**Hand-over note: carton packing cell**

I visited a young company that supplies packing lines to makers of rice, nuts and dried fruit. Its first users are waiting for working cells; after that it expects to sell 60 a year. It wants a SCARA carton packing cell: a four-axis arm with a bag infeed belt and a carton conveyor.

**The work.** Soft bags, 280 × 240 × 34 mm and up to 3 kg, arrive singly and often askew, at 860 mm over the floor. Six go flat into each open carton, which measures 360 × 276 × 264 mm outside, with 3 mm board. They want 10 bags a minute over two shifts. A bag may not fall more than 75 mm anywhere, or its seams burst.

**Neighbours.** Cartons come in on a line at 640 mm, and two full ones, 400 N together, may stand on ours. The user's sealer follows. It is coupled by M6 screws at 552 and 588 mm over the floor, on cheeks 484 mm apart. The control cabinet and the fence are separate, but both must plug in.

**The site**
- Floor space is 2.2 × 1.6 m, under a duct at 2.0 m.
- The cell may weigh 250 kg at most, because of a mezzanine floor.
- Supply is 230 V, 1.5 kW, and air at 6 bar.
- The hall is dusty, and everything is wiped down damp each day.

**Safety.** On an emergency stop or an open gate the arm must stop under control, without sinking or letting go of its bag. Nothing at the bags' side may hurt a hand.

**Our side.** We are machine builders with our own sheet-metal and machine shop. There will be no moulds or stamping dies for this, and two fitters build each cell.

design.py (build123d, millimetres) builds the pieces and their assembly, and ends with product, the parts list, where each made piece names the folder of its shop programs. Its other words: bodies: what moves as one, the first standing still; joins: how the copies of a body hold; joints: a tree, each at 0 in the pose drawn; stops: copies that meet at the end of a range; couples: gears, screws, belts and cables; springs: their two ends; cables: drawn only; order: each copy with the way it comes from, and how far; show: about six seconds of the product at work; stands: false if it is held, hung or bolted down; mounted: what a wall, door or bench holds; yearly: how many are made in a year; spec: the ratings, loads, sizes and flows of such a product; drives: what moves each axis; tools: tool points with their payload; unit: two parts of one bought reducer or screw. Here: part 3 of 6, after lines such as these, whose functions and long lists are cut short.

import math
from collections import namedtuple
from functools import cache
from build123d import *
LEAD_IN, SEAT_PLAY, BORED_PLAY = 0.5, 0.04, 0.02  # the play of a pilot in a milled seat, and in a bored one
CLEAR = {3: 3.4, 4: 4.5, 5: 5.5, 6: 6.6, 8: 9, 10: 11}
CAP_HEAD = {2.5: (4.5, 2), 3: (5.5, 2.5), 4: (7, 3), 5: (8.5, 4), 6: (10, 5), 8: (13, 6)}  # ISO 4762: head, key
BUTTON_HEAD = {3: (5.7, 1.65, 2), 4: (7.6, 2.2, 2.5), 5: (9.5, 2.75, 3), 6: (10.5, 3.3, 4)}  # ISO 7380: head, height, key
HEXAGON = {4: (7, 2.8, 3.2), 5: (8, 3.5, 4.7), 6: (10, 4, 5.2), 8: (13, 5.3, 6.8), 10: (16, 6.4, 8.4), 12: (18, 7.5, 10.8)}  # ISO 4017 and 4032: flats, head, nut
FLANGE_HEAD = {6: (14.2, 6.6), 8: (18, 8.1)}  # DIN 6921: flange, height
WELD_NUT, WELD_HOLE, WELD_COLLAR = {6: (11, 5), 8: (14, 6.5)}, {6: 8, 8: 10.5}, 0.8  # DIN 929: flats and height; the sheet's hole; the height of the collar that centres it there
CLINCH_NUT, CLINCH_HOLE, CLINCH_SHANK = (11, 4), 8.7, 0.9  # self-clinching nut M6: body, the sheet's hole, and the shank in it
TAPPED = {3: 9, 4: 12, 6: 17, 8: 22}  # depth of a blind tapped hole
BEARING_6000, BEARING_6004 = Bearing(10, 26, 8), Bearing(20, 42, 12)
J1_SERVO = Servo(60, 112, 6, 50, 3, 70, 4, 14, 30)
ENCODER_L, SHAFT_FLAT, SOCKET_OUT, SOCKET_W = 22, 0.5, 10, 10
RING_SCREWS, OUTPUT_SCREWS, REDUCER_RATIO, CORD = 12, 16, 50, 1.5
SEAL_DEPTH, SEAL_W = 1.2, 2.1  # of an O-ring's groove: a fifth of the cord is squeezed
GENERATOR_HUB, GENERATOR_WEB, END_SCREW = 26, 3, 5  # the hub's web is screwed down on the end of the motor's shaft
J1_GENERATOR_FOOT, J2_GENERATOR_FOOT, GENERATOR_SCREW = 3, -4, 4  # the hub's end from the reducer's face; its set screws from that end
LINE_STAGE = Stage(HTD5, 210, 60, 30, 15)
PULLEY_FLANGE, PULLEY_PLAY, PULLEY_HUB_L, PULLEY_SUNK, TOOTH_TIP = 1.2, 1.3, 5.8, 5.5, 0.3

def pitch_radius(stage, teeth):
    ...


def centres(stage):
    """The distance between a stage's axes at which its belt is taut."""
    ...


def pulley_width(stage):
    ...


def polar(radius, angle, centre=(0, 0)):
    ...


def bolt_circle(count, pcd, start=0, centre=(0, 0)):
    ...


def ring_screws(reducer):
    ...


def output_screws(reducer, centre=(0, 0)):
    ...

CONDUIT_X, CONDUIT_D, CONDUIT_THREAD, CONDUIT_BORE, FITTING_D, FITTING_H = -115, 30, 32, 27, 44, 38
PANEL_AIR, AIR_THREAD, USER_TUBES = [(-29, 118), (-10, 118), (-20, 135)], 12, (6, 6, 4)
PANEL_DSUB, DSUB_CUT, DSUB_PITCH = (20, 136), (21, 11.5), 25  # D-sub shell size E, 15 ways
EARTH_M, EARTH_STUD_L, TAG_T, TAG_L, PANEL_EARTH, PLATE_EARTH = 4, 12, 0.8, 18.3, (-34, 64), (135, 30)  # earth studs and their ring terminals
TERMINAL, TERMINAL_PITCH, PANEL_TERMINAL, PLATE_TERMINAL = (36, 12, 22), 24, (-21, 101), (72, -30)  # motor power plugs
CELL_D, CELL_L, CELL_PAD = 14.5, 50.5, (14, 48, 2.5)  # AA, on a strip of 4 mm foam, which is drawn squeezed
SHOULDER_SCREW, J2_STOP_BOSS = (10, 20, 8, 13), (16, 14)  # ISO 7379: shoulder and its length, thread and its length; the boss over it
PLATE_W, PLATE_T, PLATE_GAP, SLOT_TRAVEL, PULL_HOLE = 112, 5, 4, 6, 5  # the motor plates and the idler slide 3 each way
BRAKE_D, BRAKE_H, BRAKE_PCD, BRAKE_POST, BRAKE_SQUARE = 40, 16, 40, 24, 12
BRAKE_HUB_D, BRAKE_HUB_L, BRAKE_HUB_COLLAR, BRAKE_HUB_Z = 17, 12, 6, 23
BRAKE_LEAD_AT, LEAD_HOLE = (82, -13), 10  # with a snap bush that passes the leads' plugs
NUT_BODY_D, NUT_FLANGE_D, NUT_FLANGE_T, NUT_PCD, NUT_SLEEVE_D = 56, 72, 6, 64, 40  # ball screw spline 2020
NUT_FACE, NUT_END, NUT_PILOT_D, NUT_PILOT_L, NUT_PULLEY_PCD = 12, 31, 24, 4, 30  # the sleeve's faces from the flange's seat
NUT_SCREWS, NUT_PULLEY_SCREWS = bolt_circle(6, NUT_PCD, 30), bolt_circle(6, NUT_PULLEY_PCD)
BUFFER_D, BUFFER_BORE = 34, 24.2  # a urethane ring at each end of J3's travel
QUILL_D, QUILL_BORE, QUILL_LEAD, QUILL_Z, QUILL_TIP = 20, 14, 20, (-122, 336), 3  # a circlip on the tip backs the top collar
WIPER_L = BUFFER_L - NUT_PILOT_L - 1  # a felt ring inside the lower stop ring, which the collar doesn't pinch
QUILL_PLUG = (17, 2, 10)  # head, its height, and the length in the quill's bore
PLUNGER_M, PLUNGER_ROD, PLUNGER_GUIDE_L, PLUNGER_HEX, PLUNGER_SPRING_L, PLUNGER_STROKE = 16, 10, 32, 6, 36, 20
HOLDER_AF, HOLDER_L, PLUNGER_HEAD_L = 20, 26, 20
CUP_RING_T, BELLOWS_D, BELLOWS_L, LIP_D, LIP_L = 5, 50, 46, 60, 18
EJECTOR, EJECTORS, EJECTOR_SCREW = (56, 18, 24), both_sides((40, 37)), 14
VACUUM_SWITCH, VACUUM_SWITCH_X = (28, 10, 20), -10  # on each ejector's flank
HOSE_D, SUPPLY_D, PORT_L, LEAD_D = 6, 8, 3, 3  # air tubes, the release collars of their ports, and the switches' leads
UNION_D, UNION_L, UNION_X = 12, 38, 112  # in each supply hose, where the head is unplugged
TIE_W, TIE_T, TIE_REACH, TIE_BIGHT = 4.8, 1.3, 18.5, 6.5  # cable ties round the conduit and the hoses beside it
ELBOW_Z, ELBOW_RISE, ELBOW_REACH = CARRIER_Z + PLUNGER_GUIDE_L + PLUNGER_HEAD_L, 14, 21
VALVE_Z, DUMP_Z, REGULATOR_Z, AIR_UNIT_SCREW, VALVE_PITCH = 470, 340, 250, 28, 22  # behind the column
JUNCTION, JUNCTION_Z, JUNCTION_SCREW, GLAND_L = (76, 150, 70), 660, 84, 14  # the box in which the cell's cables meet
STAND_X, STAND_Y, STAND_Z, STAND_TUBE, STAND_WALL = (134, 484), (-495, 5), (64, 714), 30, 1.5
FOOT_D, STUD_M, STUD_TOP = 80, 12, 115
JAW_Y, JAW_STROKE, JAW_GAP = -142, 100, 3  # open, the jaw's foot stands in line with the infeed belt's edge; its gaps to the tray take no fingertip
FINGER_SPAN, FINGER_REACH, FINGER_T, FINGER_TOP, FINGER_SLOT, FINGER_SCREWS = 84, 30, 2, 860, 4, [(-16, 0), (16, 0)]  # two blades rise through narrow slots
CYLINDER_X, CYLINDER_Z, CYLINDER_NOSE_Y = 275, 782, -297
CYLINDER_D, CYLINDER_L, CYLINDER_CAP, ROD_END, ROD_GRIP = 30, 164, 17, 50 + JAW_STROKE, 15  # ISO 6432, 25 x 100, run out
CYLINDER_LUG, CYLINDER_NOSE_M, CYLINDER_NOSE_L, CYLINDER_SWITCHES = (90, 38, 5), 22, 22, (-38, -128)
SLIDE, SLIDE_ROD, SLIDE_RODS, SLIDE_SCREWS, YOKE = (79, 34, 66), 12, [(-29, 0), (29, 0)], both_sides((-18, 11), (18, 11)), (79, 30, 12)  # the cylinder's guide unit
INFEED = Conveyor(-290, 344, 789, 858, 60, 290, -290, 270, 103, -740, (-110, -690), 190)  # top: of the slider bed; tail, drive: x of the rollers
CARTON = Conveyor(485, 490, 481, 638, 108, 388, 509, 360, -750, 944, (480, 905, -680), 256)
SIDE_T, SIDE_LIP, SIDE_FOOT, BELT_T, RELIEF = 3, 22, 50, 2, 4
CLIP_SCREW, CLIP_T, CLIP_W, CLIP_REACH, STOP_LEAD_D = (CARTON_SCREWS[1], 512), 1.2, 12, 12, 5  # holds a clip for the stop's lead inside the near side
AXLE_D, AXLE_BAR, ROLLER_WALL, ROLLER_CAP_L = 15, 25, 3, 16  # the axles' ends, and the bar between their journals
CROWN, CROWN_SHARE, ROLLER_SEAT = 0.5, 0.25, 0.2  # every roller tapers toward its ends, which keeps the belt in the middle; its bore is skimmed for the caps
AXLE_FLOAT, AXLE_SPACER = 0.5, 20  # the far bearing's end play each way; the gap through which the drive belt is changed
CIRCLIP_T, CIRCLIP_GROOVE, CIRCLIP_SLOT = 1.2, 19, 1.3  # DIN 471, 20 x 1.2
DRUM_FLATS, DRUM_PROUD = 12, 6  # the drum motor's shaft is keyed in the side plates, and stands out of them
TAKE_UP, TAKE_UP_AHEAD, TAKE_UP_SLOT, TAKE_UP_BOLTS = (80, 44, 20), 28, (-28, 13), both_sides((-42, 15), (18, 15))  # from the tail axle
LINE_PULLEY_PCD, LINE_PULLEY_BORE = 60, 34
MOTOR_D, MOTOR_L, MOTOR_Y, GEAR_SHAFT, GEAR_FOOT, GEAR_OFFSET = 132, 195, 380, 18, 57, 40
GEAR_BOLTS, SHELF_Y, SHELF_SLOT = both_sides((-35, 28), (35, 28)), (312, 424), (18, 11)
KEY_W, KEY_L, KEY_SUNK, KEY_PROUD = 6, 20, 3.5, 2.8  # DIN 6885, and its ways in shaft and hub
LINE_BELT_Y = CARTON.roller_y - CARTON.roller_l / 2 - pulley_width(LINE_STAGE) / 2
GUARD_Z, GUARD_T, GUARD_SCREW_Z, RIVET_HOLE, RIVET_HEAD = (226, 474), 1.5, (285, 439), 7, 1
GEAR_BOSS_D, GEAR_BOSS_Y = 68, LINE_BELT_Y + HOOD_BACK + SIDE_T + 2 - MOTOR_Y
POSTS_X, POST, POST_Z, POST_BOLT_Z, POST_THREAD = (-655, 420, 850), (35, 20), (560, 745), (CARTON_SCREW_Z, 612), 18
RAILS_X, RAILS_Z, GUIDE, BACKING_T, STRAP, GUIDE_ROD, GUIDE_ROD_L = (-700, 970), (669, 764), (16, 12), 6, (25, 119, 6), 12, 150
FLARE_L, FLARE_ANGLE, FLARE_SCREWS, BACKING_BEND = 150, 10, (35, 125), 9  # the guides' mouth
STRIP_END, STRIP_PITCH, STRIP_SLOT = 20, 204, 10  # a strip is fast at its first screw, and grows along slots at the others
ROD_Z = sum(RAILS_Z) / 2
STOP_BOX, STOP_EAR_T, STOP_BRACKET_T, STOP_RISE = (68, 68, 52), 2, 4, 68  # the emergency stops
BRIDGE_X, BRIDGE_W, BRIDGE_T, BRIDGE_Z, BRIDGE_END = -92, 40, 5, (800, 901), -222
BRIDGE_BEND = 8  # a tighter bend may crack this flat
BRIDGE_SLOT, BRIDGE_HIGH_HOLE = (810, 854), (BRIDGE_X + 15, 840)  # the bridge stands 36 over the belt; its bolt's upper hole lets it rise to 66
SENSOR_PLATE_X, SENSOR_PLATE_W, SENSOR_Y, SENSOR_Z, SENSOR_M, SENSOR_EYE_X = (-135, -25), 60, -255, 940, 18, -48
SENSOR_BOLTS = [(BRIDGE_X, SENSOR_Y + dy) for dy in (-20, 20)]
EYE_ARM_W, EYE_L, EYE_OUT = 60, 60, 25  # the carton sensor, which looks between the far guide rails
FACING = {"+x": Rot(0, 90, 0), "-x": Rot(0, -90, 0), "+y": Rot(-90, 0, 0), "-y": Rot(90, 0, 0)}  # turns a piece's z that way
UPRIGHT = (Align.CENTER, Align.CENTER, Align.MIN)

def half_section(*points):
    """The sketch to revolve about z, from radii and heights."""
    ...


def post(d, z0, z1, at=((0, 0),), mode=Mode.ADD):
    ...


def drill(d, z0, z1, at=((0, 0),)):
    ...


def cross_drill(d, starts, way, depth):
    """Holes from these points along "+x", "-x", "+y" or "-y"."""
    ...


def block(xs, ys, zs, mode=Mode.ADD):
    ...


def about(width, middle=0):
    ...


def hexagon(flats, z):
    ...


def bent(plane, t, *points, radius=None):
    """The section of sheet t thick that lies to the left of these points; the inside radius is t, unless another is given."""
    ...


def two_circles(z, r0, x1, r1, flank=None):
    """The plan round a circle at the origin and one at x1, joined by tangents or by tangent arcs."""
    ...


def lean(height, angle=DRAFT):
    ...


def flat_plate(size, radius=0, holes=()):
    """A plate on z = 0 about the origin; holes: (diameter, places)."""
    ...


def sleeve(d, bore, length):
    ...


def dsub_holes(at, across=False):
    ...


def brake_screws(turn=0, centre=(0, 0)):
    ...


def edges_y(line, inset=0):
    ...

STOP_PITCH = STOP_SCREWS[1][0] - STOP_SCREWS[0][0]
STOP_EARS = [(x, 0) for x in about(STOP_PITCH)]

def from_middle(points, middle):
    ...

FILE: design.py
def roller_outline(line):
    """One half of the tube, from the middle of its outside to the middle of its bore; that end lies on z = 0."""
    r, bore, length, seat = line.roller / 2, line.roller / 2 - ROLLER_WALL, line.roller_l - 2 * ROLLER_WALL, ROLLER_CAP_L - ROLLER_WALL + 1
    return [(r, length / 2), (r, CROWN_SHARE * length), (r - CROWN, 0), (bore + ROLLER_SEAT, 0), (bore + ROLLER_SEAT, seat), (bore, seat), (bore, length / 2)]


def roller_tube(line):
    half = roller_outline(line)
    with BuildPart() as tube:
        revolve(half_section(*half[1:-1], *[(r, 2 * half[0][1] - z) for r, z in half[-2:0:-1]]), Axis.Z)
    return tube.part


def make_infeed_roller():
    return roller_tube(INFEED)


def make_carton_roller():
    return roller_tube(CARTON)


def roller_cap_outline(line):
    """Its outer face lies on z = 0."""
    r, spigot, seat, c = line.roller / 2 - CROWN, line.roller / 2 - ROLLER_WALL + ROLLER_SEAT - 0.03, BEARING_6004.outside / 2 - 0.01, LEAD_IN  # the seat is N7
    return [(seat, c), (seat + c, 0), (r - c, 0), (r, c), (r, ROLLER_WALL), (spigot, ROLLER_WALL), (spigot, ROLLER_CAP_L - 1), (spigot - 1, ROLLER_CAP_L),
            (seat - 2, ROLLER_CAP_L), (seat - 2, BEARING_6004.width), (seat, BEARING_6004.width)]


def make_infeed_roller_cap():
    with BuildPart() as cap:
        revolve(half_section(*roller_cap_outline(INFEED)), Axis.Z)
    return cap.part


LINE_PULLEY_SCREWS = bolt_circle(4, LINE_PULLEY_PCD, 45)


def make_carton_roller_cap():
    with BuildPart() as cap:
        revolve(half_section(*roller_cap_outline(CARTON)), Axis.Z)
        drill(5, 0, TAPPED[4], LINE_PULLEY_SCREWS)
    return cap.part


TAKE_UP_Y = SIDE_T + TAKE_UP[2] / 2  # of the take-up screws, from the outside


def roller_ends(line):
    return about(line.roller_l, line.roller_y)


def axle_outline(line, insets=(0, 0)):
    """From the near end on z = 0: each journal has a circlip's groove and a shoulder, which grip the near bearing and let the far one float."""
    r, groove, bar, length = BEARING_6004.bore / 2 - 0.005, CIRCLIP_GROOVE / 2, AXLE_BAR / 2, line.width - sum(insets)
    tip, step = AXLE_D / 2, SIDE_T + TAKE_UP[2] + 0.5  # a tail axle's ends are stepped down to slide in the take-up blocks
    end = [(r - 1, 0), (r, 1)] if any(insets) else [(tip - 1, 0), (tip, 1), (tip, step), (r - LEAD_IN, step), (r, step + LEAD_IN)]

    def journal(face, play=0):
        clip, shoulder = face - play, face + BEARING_6004.width + play
        return [(0, 0), *end, (r, clip - CIRCLIP_SLOT), (groove, clip - CIRCLIP_SLOT), (groove, clip), (r, clip), (r, shoulder), (bar, shoulder)]

    near, far = (abs(end - edge) - inset for end, edge, inset in zip(roller_ends(line), edges_y(line), insets))
    return journal(near) + [(x, length - z) for x, z in journal(far, AXLE_FLOAT)[::-1]]


def tail_axle(line):
    with BuildPart() as axle:
        revolve(half_section(*axle_outline(line)), Axis.Z)
        cross_drill(6, [(-AXLE_D / 2, 0, z) for z in (TAKE_UP_Y, line.width - TAKE_UP_Y)], "+x", AXLE_D)
    return axle.part


def make_infeed_axle():
    return tail_axle(INFEED)


def make_carton_axle():
    return tail_axle(CARTON)


DRIVE_AXLE_INSETS = (SIDE_T + AXLE_SPACER, SIDE_T)


def make_axle_spacer():
    return sleeve(BEARING_6004.bore, CLEAR[8], AXLE_SPACER)


def make_drive_axle():
    length = CARTON.width - sum(DRIVE_AXLE_INSETS)
    with BuildPart() as axle:
        revolve(half_section(*axle_outline(CARTON, DRIVE_AXLE_INSETS)), Axis.Z)
        drill(8, 0, TAPPED[8])
        drill(8, length - TAPPED[8], length)
    return axle.part


def make_take_up_block():
    """About the tail axle, which the screw draws toward +x."""
    with BuildPart() as guide:
        with BuildSketch():
            with Locations((TAKE_UP_AHEAD - TAKE_UP[0] / 2, 0)):
                RectangleRounded(*TAKE_UP[:2], 3)
            with Locations((sum(TAKE_UP_SLOT) / 2, 0)):
                SlotCenterToCenter(TAKE_UP_SLOT[1] - TAKE_UP_SLOT[0], AXLE_D + 0.2, mode=Mode.SUBTRACT)
        extrude(amount=TAKE_UP[2])
        drill(6, 0, TAKE_UP[2], TAKE_UP_BOLTS)
        cross_drill(CLEAR[6], [(TAKE_UP_AHEAD, 0, TAKE_UP[2] / 2)], "-x", TAKE_UP_AHEAD - TAKE_UP_SLOT[1])
    return guide.part


def make_guide_post():
    height, rod = POST_Z[1] - POST_Z[0], ROD_Z - POST_Z[0]
    with BuildPart() as upright:
        block(about(POST[0]), about(POST[1]), (0, height))
        cross_drill(CLEAR[6], [(0, -POST[1] / 2, z - POST_Z[0]) for z in POST_BOLT_Z], "+y", POST[1])
        cross_drill(GUIDE_ROD + 0.2, [(0, -POST[1] / 2, rod)], "+y", POST[1])
        drill(8, rod, height)
        drill(CLEAR[8], rod + POST_THREAD, height)
    return upright.part


def make_guide_rod():
    with BuildPart() as rod:
        post(GUIDE_ROD, 0, GUIDE_ROD_L)
    return rod.part


def make_guide_strap():
    return flat_plate(STRAP, 3, [(CLEAR[5], [(0, z - ROD_Z) for z in RAILS_Z])])


RAIL_L, RAIL_X = RAILS_X[1] - RAILS_X[0], sum(RAILS_X) / 2
RAIL_HOLES = [(x - RAIL_X, 0) for x in POSTS_X]
STRIP_HOLES = [(x - RAIL_L / 2, 0) for x in range(STRIP_END, RAIL_L, STRIP_PITCH)]
FLARE, FLARE_HOLES = Pos(-RAIL_L / 2, 0, 0) * Rot(0, FLARE_ANGLE, 0), [(-x, 0) for x in FLARE_SCREWS]  # from the backing's bend, on its face


def make_rail_backing():
    """The strips lie on its face, z = 0."""
    with BuildPart() as backing:
        extrude(bent(Plane.XZ, BACKING_T, polar(FLARE_L, 180 - FLARE_ANGLE, (-RAIL_L / 2, 0)), (-RAIL_L / 2, 0), (RAIL_L / 2, 0), radius=BACKING_BEND), amount=GUIDE[0] / 2 + 2, both=True)
        drill(5, 0, BACKING_T, RAIL_HOLES)
        drill(CLEAR[6], 0, BACKING_T, STRIP_HOLES[:1])
        with BuildSketch():
            with Locations(*STRIP_HOLES[1:]):
                SlotCenterToCenter(STRIP_SLOT, CLEAR[6])
        extrude(amount=BACKING_T, mode=Mode.SUBTRACT)
        with Locations(FLARE):
            drill(CLEAR[6], 0, BACKING_T, FLARE_HOLES)
    return backing.part


def make_guide_rail():
    return flat_plate((RAIL_L, *GUIDE), 0, [(6, STRIP_HOLES)])


def make_flare_strip():
    """Its back lies on z = 0, and its mitre meets the rail."""
    with BuildPart() as strip:
        with BuildSketch(Plane.XZ):
            Polygon((0, 0), (-FLARE_L, 0), (-FLARE_L, -GUIDE[1]), (lean(GUIDE[1], FLARE_ANGLE), -GUIDE[1]), align=None)
        extrude(amount=GUIDE[0] / 2, both=True)
        drill(6, -GUIDE[1], 0, FLARE_HOLES)
    return strip.part


def make_sensor_bridge():
    """Bolted to the near side plate, whose back lies on y = 0."""
    with BuildPart() as bridge:
        near = edges_y(INFEED)[0]
        extrude(bent(Plane.YZ, BRIDGE_T, (BRIDGE_END - near, BRIDGE_Z[1]), (-BRIDGE_T, BRIDGE_Z[1]), (-BRIDGE_T, BRIDGE_Z[0]), radius=BRIDGE_BEND), amount=BRIDGE_W / 2, both=True)
        with BuildSketch(Plane.XZ):
            with Locations((0, sum(BRIDGE_SLOT) / 2)):
                SlotCenterToCenter(BRIDGE_SLOT[1] - BRIDGE_SLOT[0], CLEAR[8], rotation=90)
        extrude(amount=BRIDGE_T, mode=Mode.SUBTRACT)
        drill(6, BRIDGE_Z[1] - BRIDGE_T, BRIDGE_Z[1], from_middle(SENSOR_BOLTS, (BRIDGE_X, near)))
    return bridge.part


def make_sensor_bracket():
    rise = SENSOR_Z - BRIDGE_Z[1]
    with BuildPart() as bracket:
        extrude(bent(Plane.XZ, SIDE_T, (SENSOR_PLATE_X[0], rise + SENSOR_M), (SENSOR_PLATE_X[0], 0), (SENSOR_PLATE_X[1], 0)), amount=SENSOR_PLATE_W / 2, both=True)
        cross_drill(SENSOR_M + 0.5, [(SENSOR_PLATE_X[0], 0, rise)], "+x", SIDE_T)
        drill(20, 0, SIDE_T, [(SENSOR_EYE_X, 0)])  # the sensor looks down through it
        drill(CLEAR[6], 0, SIDE_T, from_middle(SENSOR_BOLTS, (0, SENSOR_Y)))
    return bracket.part


# ================================================================ bought: fasteners, bearings and seals
def shank(d, length):
    c = min(0.12 * d, 0.6)
    revolve(half_section((0, -length), (d / 2 - c, -length), (d / 2, c - length), (d / 2, 0), (0, 0)), Axis.Z)


@cache
def make_cap_screw(d, length):
    head, key = CAP_HEAD[d]
    with BuildPart() as screw:
        shank(d, length)
        revolve(half_section((0, 0), (head / 2, 0), (head / 2, 0.9 * d), (head / 2 - 0.1 * d, d), (0, d)), Axis.Z)
        extrude(hexagon(key, d), amount=-0.55 * d, mode=Mode.SUBTRACT)
    return screw.part


@cache
def make_button_screw(d, length):
    head, height, key = BUTTON_HEAD[d]
    with BuildPart() as screw:
        shank(d, length)
        revolve(half_section((0, 0), (head / 2, 0), (head / 2, 0.15 * height), (0.42 * head, 0.55 * height), (0.62 * key, height), (0, height)), Axis.Z)
        extrude(hexagon(key, height), amount=-0.6 * height, mode=Mode.SUBTRACT)
    return screw.part


@cache
def make_hex_bolt(d, length):
    with BuildPart() as bolt:
        shank(d, length)
        extrude(hexagon(HEXAGON[d][0], 0), amount=HEXAGON[d][1])
    return bolt.part


@cache
def make_flange_bolt(d, length):
    flange, height = FLANGE_HEAD[d]
    with BuildPart() as bolt:
        shank(d, length)
        revolve(half_section((0, 0), (flange / 2, 0), (flange / 2, 1.1), (HEXAGON[d][0] / 2, 2.2), (0, 2.2)), Axis.Z)
        extrude(hexagon(HEXAGON[d][0], 0), amount=height)
    return bolt.part


def make_shoulder_screw():
    """The shoulder's end seats on z = 0."""
    d, length, thread, thread_l = SHOULDER_SCREW
    with BuildPart() as screw:
        revolve(half_section((0, -thread_l), (thread / 2 - 0.7, -thread_l), (thread / 2, 0.7 - thread_l), (thread / 2, -2.8), (3.1, -2.8), (3.1, 0), (d / 2, 0), (d / 2, length),
                             (8, length), (8, length + 6.4), (7.4, length + 7), (0, length + 7)), Axis.Z)
        extrude(hexagon(5, length + 7), amount=-4.2, mode=Mode.SUBTRACT)
    return screw.part


@cache
def make_stud(d, length):
    """From z = 0 up."""
    with BuildPart() as stud:
        post(d, 0, length)
        chamfer(stud.edges().sort_by(Axis.Z)[-1], min(0.12 * d, 1))
    return stud.part


@cache
def make_set_screw(d, length):
    with BuildPart() as screw:
        shank(d, length)
        extrude(hexagon(d / 2, 0), amount=-2, mode=Mode.SUBTRACT)
    return screw.part


@cache
def make_nut(d, flats=None, height=None):
    with BuildPart() as nut:
        extrude(hexagon(flats or HEXAGON[d][0], 0), amount=height or HEXAGON[d][2])
        drill(d, 0, height or HEXAGON[d][2])
    return nut.part


@cache
def make_weld_nut(d):
    """It seats on z = 0; its three pips have melted down."""
    with BuildPart() as nut:
        extrude(hexagon(WELD_NUT[d][0], 0), amount=WELD_NUT[d][1] - WELD_COLLAR)
        post(WELD_HOLE[d] - 0.1, -WELD_COLLAR, 0)
        drill(d, -WELD_COLLAR, WELD_NUT[d][1])
    return nut.part


def make_clinch_nut():
    """M6; it seats on z = 0."""
    with BuildPart() as nut:
        post(CLINCH_NUT[0], 0, CLINCH_NUT[1])
        post(CLINCH_HOLE, -CLINCH_SHANK, 0)
        drill(6, -CLINCH_SHANK, CLINCH_NUT[1])
    return nut.part


def make_insert_nut():
    """ISO 7040, M8."""
    with BuildPart() as nut:
        add(make_nut(8))
        revolve(half_section((4, 6.8), (6.1, 6.8), (5.2, 9.2), (4, 9.2)), Axis.Z)
    return nut.part


def make_rivet_nut():
    """M5, its head on z = 0; the collar that folds behind the wall is left off."""
    with BuildPart() as nut:
        revolve(half_section((2.5, -12), (RIVET_HOLE / 2, -12), (RIVET_HOLE / 2, 0), (5, 0), (5, RIVET_HEAD), (2.6, RIVET_HEAD), (2.6, -6.5), (2.5, -6.5)), Axis.Z)
    return nut.part


def make_key():
    """It lies on z = 0, along x."""
    with BuildPart() as key:
        with BuildSketch():
            SlotOverall(KEY_L, KEY_W)
        extrude(amount=KEY_W)
    return key.part

@cache
def make_standoff(length, stud):
    """M3, from its seat on z = 0 up; the stud points down."""
    with BuildPart() as standoff:
        extrude(hexagon(5, 0), amount=length)
        shank(3, stud)
        drill(3, length - 7, length)
    return standoff.part


def make_dowel(d, length):
    with BuildPart() as pin:
        post(d, 0, length)
        chamfer(pin.edges().filter_by(GeomType.CIRCLE), min(0.1 * d, LEAD_IN))
    return pin.part


def race(bearing):
    return bearing.bore + 0.32 * (bearing.outside - bearing.bore)


@cache
def make_inner_ring(bearing):
    return sleeve(race(bearing), bearing.bore, bearing.width)


@cache
def make_outer_ring(bearing):
    """With its balls and shields, which stand back from the faces."""
    r, inner, lip, w = bearing.outside / 2, race(bearing) / 2 + 0.05, bearing.outside / 2 - 0.14 * (bearing.outside - bearing.bore), bearing.width
    with BuildPart() as ring:
        revolve(half_section((inner, 0.3), (lip, 0.3), (lip, 0), (r, 0), (r, w), (lip, w), (lip, w - 0.3), (inner, w - 0.3)), Axis.Z)
    return ring.part


def make_circlip():
    """DIN 471, as it sits in its groove."""
    inner, lug, band, gap, lug_w = CIRCLIP_GROOVE / 2, 4, 2.6, 3.6, 4
    with BuildPart() as ring:
        with BuildSketch():
            with Locations((0, 0.2 * band)):
                Circle(inner + 0.8 * band)
            Rectangle(gap + 2 * lug_w, inner + lug, align=(Align.CENTER, Align.MAX))
            Circle(inner + lug, mode=Mode.INTERSECT)
            Circle(inner, mode=Mode.SUBTRACT)
            Rectangle(gap, inner + 2 * lug, align=(Align.CENTER, Align.MAX), mode=Mode.SUBTRACT)
        extrude(amount=CIRCLIP_T)
        drill(2, 0, CIRCLIP_T, [(x, -inner - 1.3) for x in about(gap + lug_w)])  # for the pliers
    return ring.part


def make_o_ring(bore):
    with BuildPart() as ring:
        Torus((bore + CORD) / 2, CORD / 2)
    return ring.part


# ================================================================ bought: drives
def socket_at(servo, encoder):
    """Where a lead leaves its plug, along the motor's axis and away from the shaft."""
    return servo.frame / 2 + SOCKET_OUT / 2, (SOCKET_W + 1) / (-2 if encoder else 2), (4 if encoder else ENCODER_L + 4) - servo.length


def servo_socket(servo, encoder):
    x, y, z = socket_at(servo, encoder)
    block((servo.frame / 2 - 1, x + SOCKET_OUT / 2), about(SOCKET_W, y), (z, z + 14))


def servo_section(servo, z, corner):
    with BuildSketch(Plane.XY.offset(z)) as section:
        Rectangle(servo.frame, servo.frame)
        chamfer(section.vertices(), corner * servo.frame)
    return section.sketch


@cache
def make_servo_stator(servo):
    """The flange's face lies on z = 0; the shaft points up."""
    back = ENCODER_L - servo.length
    with BuildPart() as motor:
        extrude(servo_section(servo, 0, 0.06), amount=back)
        drill(9, back, -servo.ear, bolt_circle(4, servo.pcd, 45))  # flutes for the screws
        with Locations(*[Pos(*polar(servo.pcd / 2 + 5, a), back) * Rot(0, 0, a) for a in (45, 135, 225, 315)]):
            Box(10, 9, -back - servo.ear, align=UPRIGHT, mode=Mode.SUBTRACT)
        drill(CLEAR[4], -servo.ear, 0, bolt_circle(4, servo.pcd, 45))
        post(servo.spigot, 0, servo.spigot_h)
        drill(servo.frame / 2 + 0.6, back + 7.9, -7.9)  # air gap
        drill(servo.shaft + 0.1, back, servo.spigot_h)
        servo_socket(servo, False)
    return motor.part


@cache
def make_servo_encoder(servo):
    with BuildPart() as cap:
        extrude(servo_section(servo, ENCODER_L - servo.length, 0.22), amount=-ENCODER_L)
        drill(9, -servo.length, 0, bolt_circle(4, servo.pcd, 45))
        drill(0.6 * servo.frame, 6 - servo.length, ENCODER_L - servo.length)
        servo_socket(servo, True)
    return cap.part


@cache
def make_servo_rotor(servo):
    back = ENCODER_L - servo.length
    with BuildPart() as rotor:
        post(servo.shaft, back - 8, servo.shaft_l)
        chamfer(rotor.edges().sort_by(Axis.Z)[-1], LEAD_IN)
        post(servo.frame / 2, back + 8, -8)  # magnets
        post(0.5 * servo.frame, back - 9, back - 7)  # code disc
        block((servo.shaft / 2 - SHAFT_FLAT, servo.shaft), about(servo.shaft), (servo.spigot_h + 1, servo.shaft_l), Mode.SUBTRACT)
        if servo.shaft > 2 * END_SCREW:
            drill(END_SCREW, servo.shaft_l - TAPPED[4], servo.shaft_l)
    return rotor.part


def seal_groove(bore, z, way):
    low, high = sorted((z, z - way * SEAL_DEPTH))
    revolve(half_section((bore / 2 - 0.3, low), (bore / 2 + SEAL_W - 0.3, low), (bore / 2 + SEAL_W - 0.3, high), (bore / 2 - 0.3, high)), Axis.Z, mode=Mode.SUBTRACT)


def raceway(reducer, gap):
    r, z = reducer.output / 2 + gap, (reducer.ring + 4) / 2
    return [(r, z - 3), (r + 3, z), (r, z + 3)]


def make_flexspline(reducer):
    """The hat and the crossed roller bearing's outer ring, screwed together by their maker; the motor's side is z = 0."""
    r, bore, inner = reducer.outside / 2, reducer.bore / 2, reducer.output / 2 + 0.05
    with BuildPart() as hat:
        revolve(half_section((bore, 0), (r - 0.5, 0), (r, 0.5), (r, reducer.ring), (inner, reducer.ring), *raceway(reducer, 0.05)[::-1], (inner, 4), (bore + 0.8, 4),
                             (bore + 0.8, reducer.height - 1), (bore, reducer.height - 1)), Axis.Z)
        seal_groove(reducer.ring_seal, 0, -1)
        drill(reducer.screw + 0.5, 0, reducer.ring, ring_screws(reducer))
    return hat.part


def make_circular_spline(reducer):
    """With the bearing's inner ring."""
    r, bore = reducer.output / 2, reducer.bore / 2 + 0.9
    with BuildPart() as ring:
        revolve(half_section((bore, 4.3), (r, 4.3), *raceway(reducer, 0), (r, reducer.height - 0.5), (r - 0.5, reducer.height), (bore, reducer.height)), Axis.Z)
        seal_groove(reducer.output_seal, reducer.height, 1)
        drill(reducer.screw, reducer.height - 2 * reducer.screw, reducer.height, output_screws(reducer))
    return ring.part


def make_wave_generator(reducer, foot, shaft_end):
    """The cam floats on its hub by an Oldham coupling, which is left undrawn."""
    with BuildPart() as cam:
        post(GENERATOR_HUB, foot, reducer.height - 4)
        post(reducer.bore - 0.1, reducer.height - 11, reducer.height - 2)  # the cam in its thin bearing, drawn round
        drill(J1_SERVO.shaft + 0.02, foot, shaft_end)
        drill(CLEAR[END_SCREW], shaft_end, reducer.height)
        drill(J1_SERVO.shaft, shaft_end + GENERATOR_WEB, reducer.height)
        for way in ("+x", "+y"):
            cross_drill(4, [(0, 0, foot + GENERATOR_SCREW)], way, GENERATOR_HUB)
    return cam.part


def grooves(profile, teeth, z):
    """The sketch of a toothed wheel's grooves; one points along x."""
    tip = teeth * profile.pitch / (2 * math.pi) - profile.land
    with BuildSketch(Plane.XY.offset(z)) as sketch:
        with PolarLocations(tip, teeth):
            Polygon((-profile.depth, -profile.root / 2), (0, -profile.mouth / 2), (0.1, 0), (0, profile.mouth / 2), (-profile.depth, profile.root / 2), align=None)
    return sketch.sketch


@cache
def make_pulley(stage, teeth, bore, hub=0, keyed=False, flanged=True):
    """The belt's middle lies on z = 0, and the hub above it."""
    r, half = pitch_radius(stage, teeth), pulley_width(stage) / 2
    with BuildPart() as pulley:
        post(2 * (r - stage.profile.land), -half, half)
        extrude(grooves(stage.profile, teeth, -half), amount=2 * half, mode=Mode.SUBTRACT)
        if flanged:
            post(2 * r + 3, -half, PULLEY_FLANGE - half)
            post(2 * r + 3, half - PULLEY_FLANGE, half)
        if hub:
            post(hub, half, half + PULLEY_HUB_L)
            for way in ["+y"] if keyed else ["+x", "+y"]:
                cross_drill(4, [(0, 0, half + PULLEY_HUB_L / 2)], way, hub)
        else:
            drill(CLEAR[5], -half, half, LINE_PULLEY_SCREWS)
            drill(CAP_HEAD[5][0] + 1.5, -half, PULLEY_SUNK - half, LINE_PULLEY_SCREWS)
        drill(bore + 0.02, -half, half + PULLEY_HUB_L)
        if keyed:
            block((0, bore / 2 + KEY_PROUD), about(KEY_W + 0.02), (-half, half + PULLEY_HUB_L), Mode.SUBTRACT)
    return pulley.part


def make_timing_belt(stage):
    """Round the big wheel at the origin and the small one along +x; a tooth sits at the back of each."""
    profile, span = stage.profile, centres(stage)
    big, small = pitch_radius(stage, stage.big), pitch_radius(stage, stage.small)
    slant = math.asin((big - small) / span)
    wrap, run, length = big * (math.pi / 2 + slant), span * math.cos(slant), stage.teeth * profile.pitch

    def point(s, depth):
        side, s = (1, s % length) if s % length <= length / 2 else (-1, -s % length)
        if s < wrap:
            x, y = polar(big - depth, 180 - math.degrees(s / big))
        elif s < wrap + run:
            x, y = polar(s - wrap, -math.degrees(slant), polar(big - depth, 90 - math.degrees(slant)))
        else:
            x, y = polar(small - depth, math.degrees((length / 2 - s) / small), (span, 0))
        return x, side * y

    mouth, root, land = 0.42 * profile.mouth, 0.35 * profile.root, profile.land - 0.03
    tooth = [(-mouth, land), (-root, land + 0.9 * profile.depth), (root, land + 0.9 * profile.depth), (mouth, land)]
    with BuildPart() as belt:
        with BuildSketch(Plane.XY.offset(-stage.width / 2)):
            add(two_circles(0, big + profile.back, span, small + profile.back))
            Polygon(*[point(k * profile.pitch + s, depth) for k in range(stage.teeth) for s, depth in tooth][::-1], align=None, mode=Mode.SUBTRACT)
        extrude(amount=stage.width, dir=(0, 0, 1))
    return belt.part


def make_brake():
    """Coil, armature and end plate; its ears' upper face lies on z = 0."""
    with BuildPart() as brake:
        post(BRAKE_D - 6, -BRAKE_H, 0)
        post(BRAKE_D, -BRAKE_H, -6)
        post(7, -BRAKE_H, 0, brake_screws())
        drill(CLEAR[3], -BRAKE_H, 0, brake_screws())
        drill(BRAKE_HUB_D + 1, -BRAKE_H, 0)
        drill(30.1, -4.6, -1.4)
    return brake.part


def make_brake_disc():
    with BuildPart() as disc:
        post(30, -4.5, -1.5)
        block(about(BRAKE_SQUARE), about(BRAKE_SQUARE), (-5, 0), Mode.SUBTRACT)
    return disc.part


def make_nut_housing():
    """The outer ring of either nut's angular contact bearing; the flange's seat is z = 0."""
    bore = NUT_SLEEVE_D / 2 + 0.05
    with BuildPart() as ring:
        revolve(half_section((bore, -8), (NUT_BODY_D / 2 - LEAD_IN, -8), (NUT_BODY_D / 2, LEAD_IN - 8), (NUT_BODY_D / 2, 0), (NUT_FLANGE_D / 2, 0), (NUT_FLANGE_D / 2, NUT_FLANGE_T),
                             (NUT_BODY_D / 2, NUT_FLANGE_T), (NUT_BODY_D / 2, 14), (bore, 14), (bore, 6), (bore + 3, 3), (bore, 0)), Axis.Z)
        drill(CLEAR[4], 0, NUT_FLANGE_T, NUT_SCREWS)
    return ring.part


SPLINE_TRACKS, TRACK_D = bolt_circle(3, QUILL_D + 1, 90), 3


def make_nut_sleeve(splined):
    r, pilot, bore = NUT_SLEEVE_D / 2, NUT_PILOT_D / 2, QUILL_D / 2 + 0.04
    with BuildPart() as nut:
        revolve(half_section((bore, -NUT_FACE - NUT_PILOT_L), (pilot, -NUT_FACE - NUT_PILOT_L), (pilot, -NUT_FACE), (r, -NUT_FACE), (r, 0), (r + 3, 3), (r, 6), (r, NUT_END),
                             (pilot, NUT_END), (pilot, NUT_END + NUT_PILOT_L), (bore, NUT_END + NUT_PILOT_L)), Axis.Z)
        drill(3, -NUT_FACE, TAPPED[3] - NUT_FACE, NUT_PULLEY_SCREWS)
        if splined:
            post(TRACK_D - 0.1, -NUT_FACE, NUT_END, [(x, -y) for x, y in SPLINE_TRACKS])  # the rows of balls
    return nut.part


def make_quill():
    """Hollow, with three straight ball tracks and one helical; its lower end is z = 0."""
    length, plain = QUILL_Z[1] - QUILL_Z[0], 40
    with BuildPart() as turn:
        with BuildLine() as helix:
            Helix(QUILL_LEAD, QUILL_LEAD, QUILL_D / 2 + 0.4)
        with BuildSketch(Plane.XZ):
            with Locations((QUILL_D / 2 + 0.4, 0)):
                Polygon((-1.3, 0), (0.2, -1.8), (0.2, 1.8), align=None)
        sweep(path=helix.line, is_frenet=True)
    with BuildPart() as quill:
        post(QUILL_D, 0, length)
        chamfer(quill.edges().filter_by(GeomType.CIRCLE), LEAD_IN)
        for k in range(int((length - plain - 2 * QUILL_TIP) // QUILL_LEAD)):
            add(turn.part.moved(Pos(0, 0, plain + k * QUILL_LEAD)), mode=Mode.SUBTRACT)
        with Locations((0, 0, length - QUILL_TIP)):
            add(sleeve(QUILL_D + 1, CIRCLIP_GROOVE, CIRCLIP_SLOT), mode=Mode.SUBTRACT)
        drill(TRACK_D, 0, length, SPLINE_TRACKS)
        drill(QUILL_BORE, 0, length)
    return quill.part


def make_wiper():
    """Drawn as the quill squeezes it; what swells into the tracks is left off."""
    return sleeve(BUFFER_BORE - 0.1, QUILL_D + 0.1, WIPER_L)


def make_quill_plug():
    """Its head rests on z = 0, the quill's upper end."""
    head, height, length = QUILL_PLUG
    with BuildPart() as plug:
        post(head, 0, height)
        post(QUILL_BORE, -length, 0)
    return plug.part


# ================================================================ bought: fittings and electrics
@cache
def make_panel_part(thread, thread_l, bore, flats, hex_h, body_d, height, nose=0):
    """A gland, bulkhead, lamp or socket: hexagon and body above z = 0, thread below."""
    with BuildPart() as part:
        post(thread, -thread_l, 0)
        extrude(hexagon(flats, 0), amount=hex_h)
        revolve(half_section((0, hex_h), (body_d / 2, hex_h), (body_d / 2, height - nose - 0.5), (body_d / 2 - 0.5 - 0.7 * nose, height), (0, height)), Axis.Z)
        if bore:
            drill(bore, -thread_l, height)
    return part.part


def make_conduit_fitting():
    r = FITTING_D / 2
    with BuildPart() as fitting:
        revolve(half_section((CONDUIT_BORE / 2, -12), (CONDUIT_THREAD / 2, -12), (CONDUIT_THREAD / 2, 0), (r, 0), (r, 12), (r - 1.5, 13), (r - 1.5, 15), (r, 16), (r, FITTING_H - 4),
                             (r - 3, FITTING_H), (CONDUIT_D / 2 + 0.2, FITTING_H), (CONDUIT_D / 2 + 0.2, 16), (CONDUIT_BORE / 2, 16)), Axis.Z)
        drill(3, 17, FITTING_H, bolt_circle(12, FITTING_D + 1.4))  # grip flutes
    return fitting.part


BULKHEAD_DROP = 27


@cache
def make_elbow_bulkhead(tube):
    """Comes up through the sheet from below; z = 0 is the sheet's underside, and the lower port faces -x."""
    with BuildPart() as elbow:
        post(AIR_THREAD, 0, 11)
        post(10.5, 11, 14)
        extrude(hexagon(14, 0), amount=-4)
        post(12, -BULKHEAD_DROP - 6, -4)
        with Locations(Pos(0, 0, -BULKHEAD_DROP) * FACING["-x"]):
            Cylinder(5.5, 16, align=UPRIGHT)
        drill(tube + 0.1, -BULKHEAD_DROP, 14)
        cross_drill(tube + 0.1, [(2, 0, -BULKHEAD_DROP)], "-x", 18)
    return elbow.part


def make_dsub():
    with BuildPart() as socket:
        with BuildSketch():
            RectangleRounded(30.8, 12.5, 1.5)
        extrude(amount=1)
        with BuildSketch(Plane.XY.offset(1)) as shell:
            Trapezoid(17, 8, 80)
            fillet(shell.vertices(), 2)
        extrude(amount=6)
        with BuildSketch():
            RectangleRounded(DSUB_CUT[0] - 1.5, DSUB_CUT[1] - 1, 2)
        extrude(amount=-10)
        drill(3.1, 0, 1, dsub_holes((0, 0)))
    return socket.part


def make_power_plug():
    with BuildPart() as plug:
        block(about(TERMINAL[0]), about(TERMINAL[1]), (0, TERMINAL[2]))
        block(about(8), (TERMINAL[1] / 2, TERMINAL[1] / 2 + 1.5), (8, TERMINAL[2] - 2))  # latch and key
        drill(3, 0, 8, [(x, 0) for x in about(TERMINAL_PITCH)])
    return plug.part


def make_snap_bush():
    """Its head stands on z = 0; its barbs are left off."""
    with BuildPart() as bush:
        post(LEAD_HOLE + 2, 0, 1.2)
        post(LEAD_HOLE, -PLATE_T, 0)
        drill(LEAD_HOLE - 2, -PLATE_T, 1.2)
    return bush.part


def make_earth_tag():
    """A crimp lug on z = 0; its wire leaves along +x."""
    with BuildPart() as tag:
        post(8.5, 0, TAG_T)
        block((0, 9), about(3.4), (0, TAG_T))
        drill(EARTH_M + 0.3, 0, TAG_T)
        with Locations(Pos(TAG_L - 10.5, 0, 2.5) * FACING["+x"]):
            Cylinder(2.45, 10.5, align=UPRIGHT)
    return tag.part


def make_flange_nut(d, flange, height):
    """With a serrated flange."""
    with BuildPart() as nut:
        add(make_nut(d, height=height))
        post(flange, 0, 0.2 * d)
        drill(d, 0, 0.2 * d)
    return nut.part


def make_cell_pad():
    return flat_plate(CELL_PAD)


def make_cell():
    with BuildPart() as cell:
        post(CELL_D, 0, CELL_L)
    return cell.part


# ================================================================ bought: the head's vacuum parts
PLUNGER_SEAT = -PLUNGER_HEX - PLUNGER_SPRING_L
G_EIGHTH, G_QUARTER = (9.73, 0.907), (13.16, 1.337)  # pipe threads: diameter and pitch


def make_plunger_guide():
    """z = 0 is the carrier's underside."""
    with BuildPart() as guide:
        post(PLUNGER_M, 0, PLUNGER_GUIDE_L)
        extrude(hexagon(19, 0), amount=-PLUNGER_HEX)
        drill(PLUNGER_ROD + 0.08, -PLUNGER_HEX, PLUNGER_GUIDE_L)
    return guide.part


def make_plunger_stem():
    top, foot = PLUNGER_GUIDE_L + PLUNGER_HEAD_L, PLUNGER_SEAT - HOLDER_L
    with BuildPart() as stem:
        post(PLUNGER_ROD, PLUNGER_SEAT, PLUNGER_GUIDE_L)
        post(14, PLUNGER_GUIDE_L, top)
        post(12, PLUNGER_SEAT, -PLUNGER_HEX - PLUNGER_STROKE)  # ends the stroke
        extrude(hexagon(HOLDER_AF, PLUNGER_SEAT), amount=-10)
        post(HOLDER_AF, foot, PLUNGER_SEAT - 10)
        drill(5, foot, top)
        drill(G_EIGHTH[0], top - 8, top)
        drill(G_QUARTER[0], foot, foot + 11)
    return stem.part


def make_plunger_spring():
    wire, coils = 1.2, 6
    with BuildPart() as spring:
        with BuildLine() as helix:
            Helix((PLUNGER_SPRING_L - wire) / coils, PLUNGER_SPRING_L - wire, 7, center=(0, 0, wire / 2))
        with BuildSketch(Plane(helix.line @ 0, z_dir=helix.line % 0)):
            Circle(wire / 2)
        sweep(path=helix.line, is_frenet=True)
    return spring.part


def make_cup_fitting():
    with BuildPart() as fitting:
        post(G_QUARTER[0], 0, 9)
        post(26, -CUP_RING_T, 0)
        post(16, -CUP_RING_T - 5, -CUP_RING_T)
        drill(7, -CUP_RING_T - 5, 9)
    return fitting.part


def make_bellows():
    folds, r, wall = 4, BELLOWS_D / 2, 2.5
    step = (BELLOWS_L - 6) / folds
    outside = [(13, 0)] + [p for k in range(folds) for p in ((r - (2 if k == 0 else 0), -6 - (k + 0.4) * step), (r - (2 if k == 0 else 0), -6 - (k + 0.6) * step), (r - 5.5, -6 - (k + 1) * step))]
    with BuildPart() as bellows:
        revolve(half_section(*outside, *[(x - wall, z) for x, z in outside[:0:-1]], (14, -5), (8, -5), (8, 0)), Axis.Z)
    return bellows.part


def make_cup_lip():
    r, neck = LIP_D / 2, BELLOWS_D / 2 - 3
    with BuildPart() as lip:
        revolve(half_section((neck - 5, 0), (neck, 0), (neck + 1, -0.55 * LIP_L), (r, 1 - LIP_L), (r, -LIP_L), (r - 1.5, -LIP_L), (neck - 2, -0.6 * LIP_L), (neck - 5, -4)), Axis.Z)
    return lip.part


def make_push_in_elbow():
    with BuildPart() as elbow:
        post(G_EIGHTH[0], -6, 0)
        extrude(hexagon(13, 0), amount=5)
        post(12.8, 5, ELBOW_RISE + 6.4)
        with Locations(Pos(0, 0, ELBOW_RISE) * FACING["+x"]):
            Cylinder(6, ELBOW_REACH, align=UPRIGHT)
        drill(4.2, -6, ELBOW_RISE)
        cross_drill(HOSE_D + 0.1, [(-2, 0, ELBOW_RISE)], "+x", ELBOW_REACH + 2)
    return elbow.part


EJECTOR_PORTS = [((EJECTOR[0] / 2, 0, 6), "+x"), ((EJECTOR[0] / 2, 0, 18), "+x"), ((-EJECTOR[0] / 2, 0, 18), "-x")]  # supply, and vacuum to two cups


def air_ports(ports, tube=HOSE_D):
    """Push-in ports, each a place and a way: release collar and bore."""
    for start, way in ports:
        with Locations(Pos(*start) * FACING[way]):
            Cylinder(tube / 2 + 2.5, PORT_L, align=UPRIGHT)
            Cylinder(tube / 2 + 0.05, 20, mode=Mode.SUBTRACT)


def make_ejector():
    with BuildPart() as ejector:
        block(about(EJECTOR[0]), about(EJECTOR[1]), (0, EJECTOR[2]))
        fillet(ejector.edges().filter_by(Axis.X), 2)
        drill(CLEAR[4], 0, EJECTOR[2], [(x, 0) for x in about(2 * EJECTOR_SCREW)])
        block(about(VACUUM_SWITCH[0], VACUUM_SWITCH_X), (-EJECTOR[1] / 2 - VACUUM_SWITCH[1], -EJECTOR[1] / 2), about(VACUUM_SWITCH[2], EJECTOR[2] / 2))
        air_ports(EJECTOR_PORTS)
        drill(8, EJECTOR[2] - 8, EJECTOR[2])  # silenced exhaust
    return ejector.part


def make_hose_union():
    """About its middle, along z."""
    r, half, bore = UNION_D / 2, UNION_L / 2, HOSE_D / 2 + 0.05
    side = [(r - 1.5, 3), (r, 5), (r, half - PORT_L), (r - 1.5, half - PORT_L), (r - 1.5, half - 1.5), (r - 0.5, half - 1.5), (r - 0.5, half), (bore, half)]
    with BuildPart() as union:
        revolve(half_section(*[(x, -z) for x, z in side[::-1]], *side), Axis.Z)
    return union.part


def make_cable_tie():
    """Round the conduit, which runs along z, and the hoses on its +x side."""
    r = CONDUIT_D / 2
    with BuildPart() as tie:
        extrude(two_circles(0, r + TIE_T, TIE_REACH, TIE_BIGHT + TIE_T), amount=TIE_W / 2, both=True)
        block((-r - 5, 1 - r), about(6), about(TIE_W + 2.4))  # its head
        extrude(two_circles(0, r, TIE_REACH, TIE_BIGHT), amount=TIE_W, both=True, mode=Mode.SUBTRACT)
    return tie.part


def make_lead_clip():
    """A P-clip on z = 0, about its screw; the lead runs along x."""
    eye = (0, CLIP_REACH, STOP_LEAD_D / 2 + CLIP_T)
    with BuildPart() as clip:
        block(about(CLIP_W), (-CLIP_W / 2, CLIP_REACH), (0, CLIP_T))
        with Locations(Pos(*eye) * FACING["+x"]):
            Cylinder(STOP_LEAD_D / 2 + CLIP_T - 0.1, CLIP_W)
            Cylinder(STOP_LEAD_D / 2, CLIP_W, mode=Mode.SUBTRACT)
        drill(CLEAR[6], 0, CLIP_T)
    return clip.part


def make_leg_tie():
    """Round a leg of the table, which runs along z, and the leads on its +y side."""
    with BuildSketch() as bundle:
        with Locations((0, LEAD_D / 2)):
            RectangleRounded(STAND_TUBE, STAND_TUBE + LEAD_D, LEAD_D / 2)
    with BuildPart() as tie:
        extrude(offset(bundle.sketch, TIE_T, mode=Mode.PRIVATE), amount=TIE_W / 2, both=True)
        block(about(6), (STAND_TUBE / 2 + LEAD_D, STAND_TUBE / 2 + LEAD_D + 5), about(TIE_W + 2.4))  # its head
        extrude(bundle.sketch, amount=TIE_W, both=True, mode=Mode.SUBTRACT)
    return tie.part


# ================================================================ bought: the cell's units
def make_foot_pad():
    r = FOOT_D / 2
    with BuildPart() as pad:
        with BuildSketch(Plane.XZ):
            with BuildLine():
                Polyline((12, 22), (11, 34), (STUD_M / 2, 34), (STUD_M / 2, 10), (0, 10), (0, 0), (r, 0), (r, 8))
                RadiusArc((r, 8), (12, 22), -45)
            make_face()
        revolve(axis=Axis.Z)
        drill(9, 0, 25, [(x, 0) for x in about(54)])  # for floor anchors
    return pad.part


def make_foot_stud():
    with BuildPart() as stud:
        post(STUD_M, 10, STUD_TOP)
        extrude(hexagon(14, 34), amount=7)
    return stud.part


def air_unit_foot():
    """The lug by which a valve or regulator is screwed to the column, on z = 0; y is down."""
    block(about(2 * AIR_UNIT_SCREW + 10), about(20), (0, 4))
    drill(CLEAR[4], 0, 4, [(x, 0) for x in about(2 * AIR_UNIT_SCREW)])


HEAD_PORTS, JAW_PORTS = [((-20, y, 20), "-x") for y in (0, -VALVE_PITCH)], [((20, VALVE_PITCH, z), "+x") for z in (9, 27)]
JAW_SUPPLY, VACUUM_SUPPLY = [((x, 1.5 * VALVE_PITCH + 3, 18), "+y") for x in (-10, 10)]  # the island's two pressure zones
REGULATOR_PORTS, JAW_BRANCH = [((-20, 0, 36), "-x"), ((20, 0, 36), "+x")], ((20, 0, 14), "+x")  # the site's air comes in at the first
DUMP_PORTS = [((20, 0, 18), "+x"), ((-10, -15, 18), "-y")]


def make_valve_island():
    with BuildPart() as island:
        air_unit_foot()
        block(about(40), about(3 * VALVE_PITCH + 6), (0, 34))  # manifold
        for y in (-VALVE_PITCH, 0, VALVE_PITCH):
            block(about(36), about(18, y), (34, 66))
        air_ports([*HEAD_PORTS, *JAW_PORTS, JAW_SUPPLY])
        air_ports([VACUUM_SUPPLY], SUPPLY_D)
    return island.part


def make_dump_valve():
    """Lowers the jaw's air, and lets it out when its coil is dead."""
    with BuildPart() as valve:
        air_unit_foot()
        block(about(40), about(30), (0, 56))
        post(24, 56, 78)  # locking knob
        with Locations(Pos(0, 15, 18) * FACING["+y"]):
            Cylinder(6, 20, align=UPRIGHT)  # silencer
        air_ports(DUMP_PORTS)
    return valve.part


JUNCTION_GLANDS = {"arm power": ((-19, -JUNCTION[1] / 2, 46), "-y", 24), "arm signal": ((17, -JUNCTION[1] / 2, 46), "-y", 20), "bag sensor": ((JUNCTION[0] / 2, -40, 36), "+x", 14),
                   "gear motor": ((JUNCTION[0] / 2, 40, 36), "+x", 18), "drum motor": ((-JUNCTION[0] / 2, -40, 36), "-x", 18), "infeed earth": ((-JUNCTION[0] / 2, 0, 50), "-x", 8),
                   "valves": ((-18, JUNCTION[1] / 2, 30), "+y", 14), "stop": ((-18, JUNCTION[1] / 2, 54), "+y", 14), "carton sensor": ((18, JUNCTION[1] / 2, 54), "+y", 14),
                   "line earth": ((18, JUNCTION[1] / 2, 30), "+y", 8), "infeed stop": ((-JUNCTION[0] / 2, 20, 22), "-x", 14), "dump valve": ((-JUNCTION[0] / 2, 50, 54), "-x", 14),
                   "gate": ((JUNCTION[0] / 2, 0, 54), "+x", 15),  # an M12 socket for the fence's gate switch or light curtain
                   **{f"jaw switch {k}": ((JUNCTION[0] / 2, y, 20), "+x", 10) for k, y in enumerate((-8, 8))},
                   **{f"vacuum switch {k}": ((-JUNCTION[0] / 2, -62, z), "-x", 10) for k, z in enumerate((16, 56))}}  # place, way and size


def make_junction_box():
    """Its back lies on z = 0, and y is down; the controller's trunk plugs into its lid."""
    with BuildPart() as box:
        with BuildSketch():
            RectangleRounded(*JUNCTION[:2], 6)
        extrude(amount=JUNCTION[2])
        block(about(24), about(2 * JUNCTION_SCREW + 12), (0, 4))
        drill(CLEAR[4], 0, 4, [(0, y) for y in about(2 * JUNCTION_SCREW)])
        block(about(34), about(104), (JUNCTION[2], JUNCTION[2] + 24))  # keyed multi-pole socket
        for start, way, d in JUNCTION_GLANDS.values():
            with Locations(Pos(*start) * FACING[way]):
                Cylinder(d / 2, GLAND_L, align=UPRIGHT)
    return box.part


STOP_M, STOP_WALL, CONTACT_BLOCK = 22, 4, (15, 36)


def make_stop_box():
    with BuildPart() as box:
        with BuildSketch():
            RectangleRounded(*STOP_BOX[:2], 6)
        extrude(amount=STOP_BOX[2])
        block(about(STOP_BOX[0] - 2 * STOP_WALL), about(STOP_BOX[1] - 2 * STOP_WALL), (STOP_WALL, STOP_BOX[2] - STOP_WALL), Mode.SUBTRACT)
        with BuildSketch():
            SlotCenterToCenter(STOP_PITCH, 20)
        extrude(amount=STOP_EAR_T)
        drill(CLEAR[6], 0, STOP_EAR_T, STOP_EARS)
        drill(STOP_M, STOP_BOX[2] - STOP_WALL, STOP_BOX[2])
        with Locations(Pos(0, STOP_BOX[1] / 2, STOP_BOX[2] / 2) * FACING["+y"]):
            Cylinder(8, GLAND_L, align=UPRIGHT)
        cross_drill(5.2, [(0, 0, STOP_BOX[2] / 2)], "+y", STOP_BOX[1])
    return box.part


def make_stop_button():
    with BuildPart() as button:
        revolve(half_section((0, -12), (STOP_M / 2, -12), (STOP_M / 2, 0), (15, 0), (15, 10), (12, 10), (12, 18), (20, 20), (20, 27), (14, 31), (0, 32)), Axis.Z)
        block(about(CONTACT_BLOCK[0]), about(CONTACT_BLOCK[0]), (-CONTACT_BLOCK[1], -12))
    return button.part


def make_regulator():
    with BuildPart() as unit:
        air_unit_foot()
        block(about(40), about(28), (0, 56))
        for way, d, length in (("+y", 34, 85), ("-y", 26, 45)):  # bowl and knob
            with Locations(Pos(0, 0, 36) * FACING[way]):
                Cylinder(d / 2, length, align=UPRIGHT)
        post(36, 56, 70)  # gauge
        air_ports(REGULATOR_PORTS, SUPPLY_D)
        air_ports([JAW_BRANCH])
    return unit.part


CYLINDER_PORTS = (-CYLINDER_CAP / 2, CYLINDER_CAP / 2 - CYLINDER_L)


def make_cylinder():
    """Its shoulder lies on z = 0; the rod points up, and the ports along +y."""
    with BuildPart() as cylinder:
        post(26.5, -CYLINDER_L, 0)
        post(CYLINDER_D, -CYLINDER_CAP, 0)
        post(CYLINDER_D, -CYLINDER_L, CYLINDER_CAP - CYLINDER_L)
        post(CYLINDER_NOSE_M, 0, CYLINDER_NOSE_L)
        for z in CYLINDER_SWITCHES:  # reed switches on their bands
            post(28, *about(9, z))
            block(about(8), (13, 20), about(24, z))
        drill(25, CYLINDER_CAP - CYLINDER_L, -CYLINDER_CAP)
        drill(10.1, -CYLINDER_CAP, CYLINDER_NOSE_L)
        cross_drill(G_EIGHTH[0], [(0, CYLINDER_D / 2, z) for z in CYLINDER_PORTS], "-y", 7)
    return cylinder.part


FINGER_Y = JAW_Y + SIDE_T + FINGER_REACH
YOKE_Z = FINGER_Y - CYLINDER_NOSE_Y  # the yoke's face, from the cylinder's shoulder


def make_piston_rod():
    with BuildPart() as rod:
        post(10, -CYLINDER_CAP, ROD_END)
        post(24.9, CYLINDER_CAP - CYLINDER_L + JAW_STROKE, -CYLINDER_CAP)
    return rod.part


def make_slide_housing():
    """The guide unit's fixed part, in the cylinder's place; the cylinder's nose screws into it."""
    back, front = CYLINDER_LUG[2], CYLINDER_LUG[2] + SLIDE[2]
    with BuildPart() as housing:
        block(about(SLIDE[0]), about(SLIDE[1]), (back, front))
        chamfer(housing.edges().filter_by(Axis.Z), 2)
        drill(CYLINDER_NOSE_M, back, front)
        drill(CYLINDER_NOSE_M + 2, CYLINDER_NOSE_L, front)
        drill(SLIDE_ROD + 0.04, back, front, SLIDE_RODS)
        drill(5, back, back + TAPPED[6], SLIDE_SCREWS)
    return housing.part


def make_slide_yoke():
    """Its moving part: yoke, two rods, and the floating coupling for the piston rod."""
    back = YOKE_Z - YOKE[2]
    with BuildPart() as yoke:
        block(about(YOKE[0]), about(YOKE[1]), (back, YOKE_Z))
        post(SLIDE_ROD, CYLINDER_LUG[2], back, SLIDE_RODS)
        post(20, ROD_END - ROD_GRIP, back)
        drill(10, ROD_END - ROD_GRIP, ROD_END + 3)
        drill(6, back, YOKE_Z, FINGER_SCREWS)
    return yoke.part


def make_drum_shell():
    r, half = INFEED.roller / 2, INFEED.roller_l / 2
    level = half - CROWN_SHARE * INFEED.roller_l
    with BuildPart() as shell:
        revolve(half_section((0, -half), (r - CROWN, -half), (r, -level), (r, level), (r - CROWN, half), (0, half)), Axis.Z)
        drill(2 * r - 6, 15 - half, half - 15)
        drill(AXLE_D + 0.1, -half, half)
    return shell.part


def make_drum_stator():
    """Its cable leaves through the shaft's upper end."""
    shoulder, end, inner = INFEED.width / 2 - SIDE_T - 0.25, INFEED.width / 2 + DRUM_PROUD, INFEED.roller_l / 2 - 15.1
    with BuildPart() as stator:
        post(AXLE_D, -end, end)
        block(about(2 * AXLE_D), about(DRUM_FLATS), (-end, end), Mode.INTERSECT)
        post(AXLE_D, -shoulder, shoulder)
        post(INFEED.roller - 8, -inner, inner)
    return stator.part


def make_gear_motor():
    """A worm gearbox about its output axis, which is y, with the motor toward -x."""
    r, neck, tail = MOTOR_D / 2, -55, -55 - MOTOR_L
    with BuildPart() as motor:
        revolve(half_section((0, 0), (r - 14, 0), (r, 12), (r, 60), (r - 5, 60), (r - 5, MOTOR_L - 25), (45, MOTOR_L - 15), (45, MOTOR_L), (0, MOTOR_L)), Axis.Z)
        with Locations((0, 0, 66)):
            with PolarLocations(r - 5, 24):
                Box(14, 7, MOTOR_L - 96, align=UPRIGHT, mode=Mode.SUBTRACT)  # between the fins
        with BuildSketch():
            with GridLocations(11, 26, 7, 3):
                SlotOverall(22, 5, rotation=90)
            Circle(r - 18, mode=Mode.INTERSECT)
        extrude(amount=4, mode=Mode.SUBTRACT)  # the cowl's air slots
        block(about(70), (r - 14, r + 34), (85, 160))  # terminal box
        post(18, 85 - GLAND_L, 85, [(0, r + 16)])  # its gland
    with BuildPart() as unit:
        block((neck, 50), about(78), (-GEAR_FOOT, GEAR_OFFSET + 40))
        fillet(unit.edges().filter_by(Axis.Y).group_by(Axis.Z)[-1], 15)
        add(motor.part.moved(Pos(tail, 0, GEAR_OFFSET) * FACING["+x"]))
        with Locations(Pos(0, GEAR_BOSS_Y, 0) * FACING["+y"]):
            Cylinder(GEAR_BOSS_D / 2, -GEAR_BOSS_Y, align=UPRIGHT)  # output flange
        cross_drill(GEAR_SHAFT + 0.1, [(0, GEAR_BOSS_Y, 0)], "+y", 31 - GEAR_BOSS_Y)
        cross_drill(64, [(0, -12.1, 0)], "+y", 24.2)
        drill(8, -GEAR_FOOT, 16 - GEAR_FOOT, GEAR_BOLTS)
    return unit.part


def make_gear_shaft():
    """z = 0 is the gearbox's middle; the pulley's end points down."""
    end = LINE_BELT_Y - pulley_width(LINE_STAGE) / 2 - MOTOR_Y
    with BuildPart() as shaft:
        post(GEAR_SHAFT, end, 30)
        post(62, -12, 12)  # worm wheel
        with BuildSketch(Plane.YZ.offset(GEAR_SHAFT / 2 - KEY_SUNK)):
            with Locations((0, LINE_BELT_Y - MOTOR_Y + PULLEY_HUB_L / 2)):
                SlotOverall(KEY_L, KEY_W, rotation=90)
        extrude(amount=KEY_W, mode=Mode.SUBTRACT)
    return shaft.part


def make_conveyor_belt(line):
    span = abs(line.drive - line.tail)
    with BuildPart() as belt:
        with BuildSketch():
            SlotCenterToCenter(span, line.roller + 2 * BELT_T)
            SlotCenterToCenter(span, line.roller, mode=Mode.SUBTRACT)
        extrude(amount=line.belt_w / 2, both=True)
    return belt.part


LEVER_STUD = 30


def make_clamp_lever():
    """The stud's tip is at z = -LEVER_STUD."""
    with BuildPart() as lever:
        shank(8, LEVER_STUD)
        revolve(half_section((0, 0), (7, 0), (7, 8), (9, 9), (9.5, 30), (6, 34), (0, 34)), Axis.Z)
        with BuildSketch(Plane.XZ) as handle:
            Polygon((4, 18), (64, 40), (66, 47), (4, 31), align=None)
            fillet(handle.vertices().sort_by(Axis.X)[-2:], 2.5)
        extrude(amount=5, both=True)
    return lever.part


SENSOR_L = SENSOR_EYE_X - SENSOR_PLATE_X[0] + 12

def make_bag_sensor():
    """An M18 barrel that looks sideways near its end; z = 0 is the bracket's outer face."""
    with BuildPart() as sensor:
        post(SENSOR_M, -12, 55)
        post(16, 55, SENSOR_L)
        post(12, SENSOR_L, SENSOR_L + 12)  # M12 plug
        block((6, 9), about(16), about(14, SENSOR_L - 12), Mode.SUBTRACT)  # window
    return sensor.part


def make_carton_sensor():
    """An M18 barrel that looks down; z = 0 is its face."""
    with BuildPart() as sensor:
        post(SENSOR_M, 0, EYE_L)
        post(12, EYE_L, EYE_L + 12)  # M12 plug
    return sensor.part
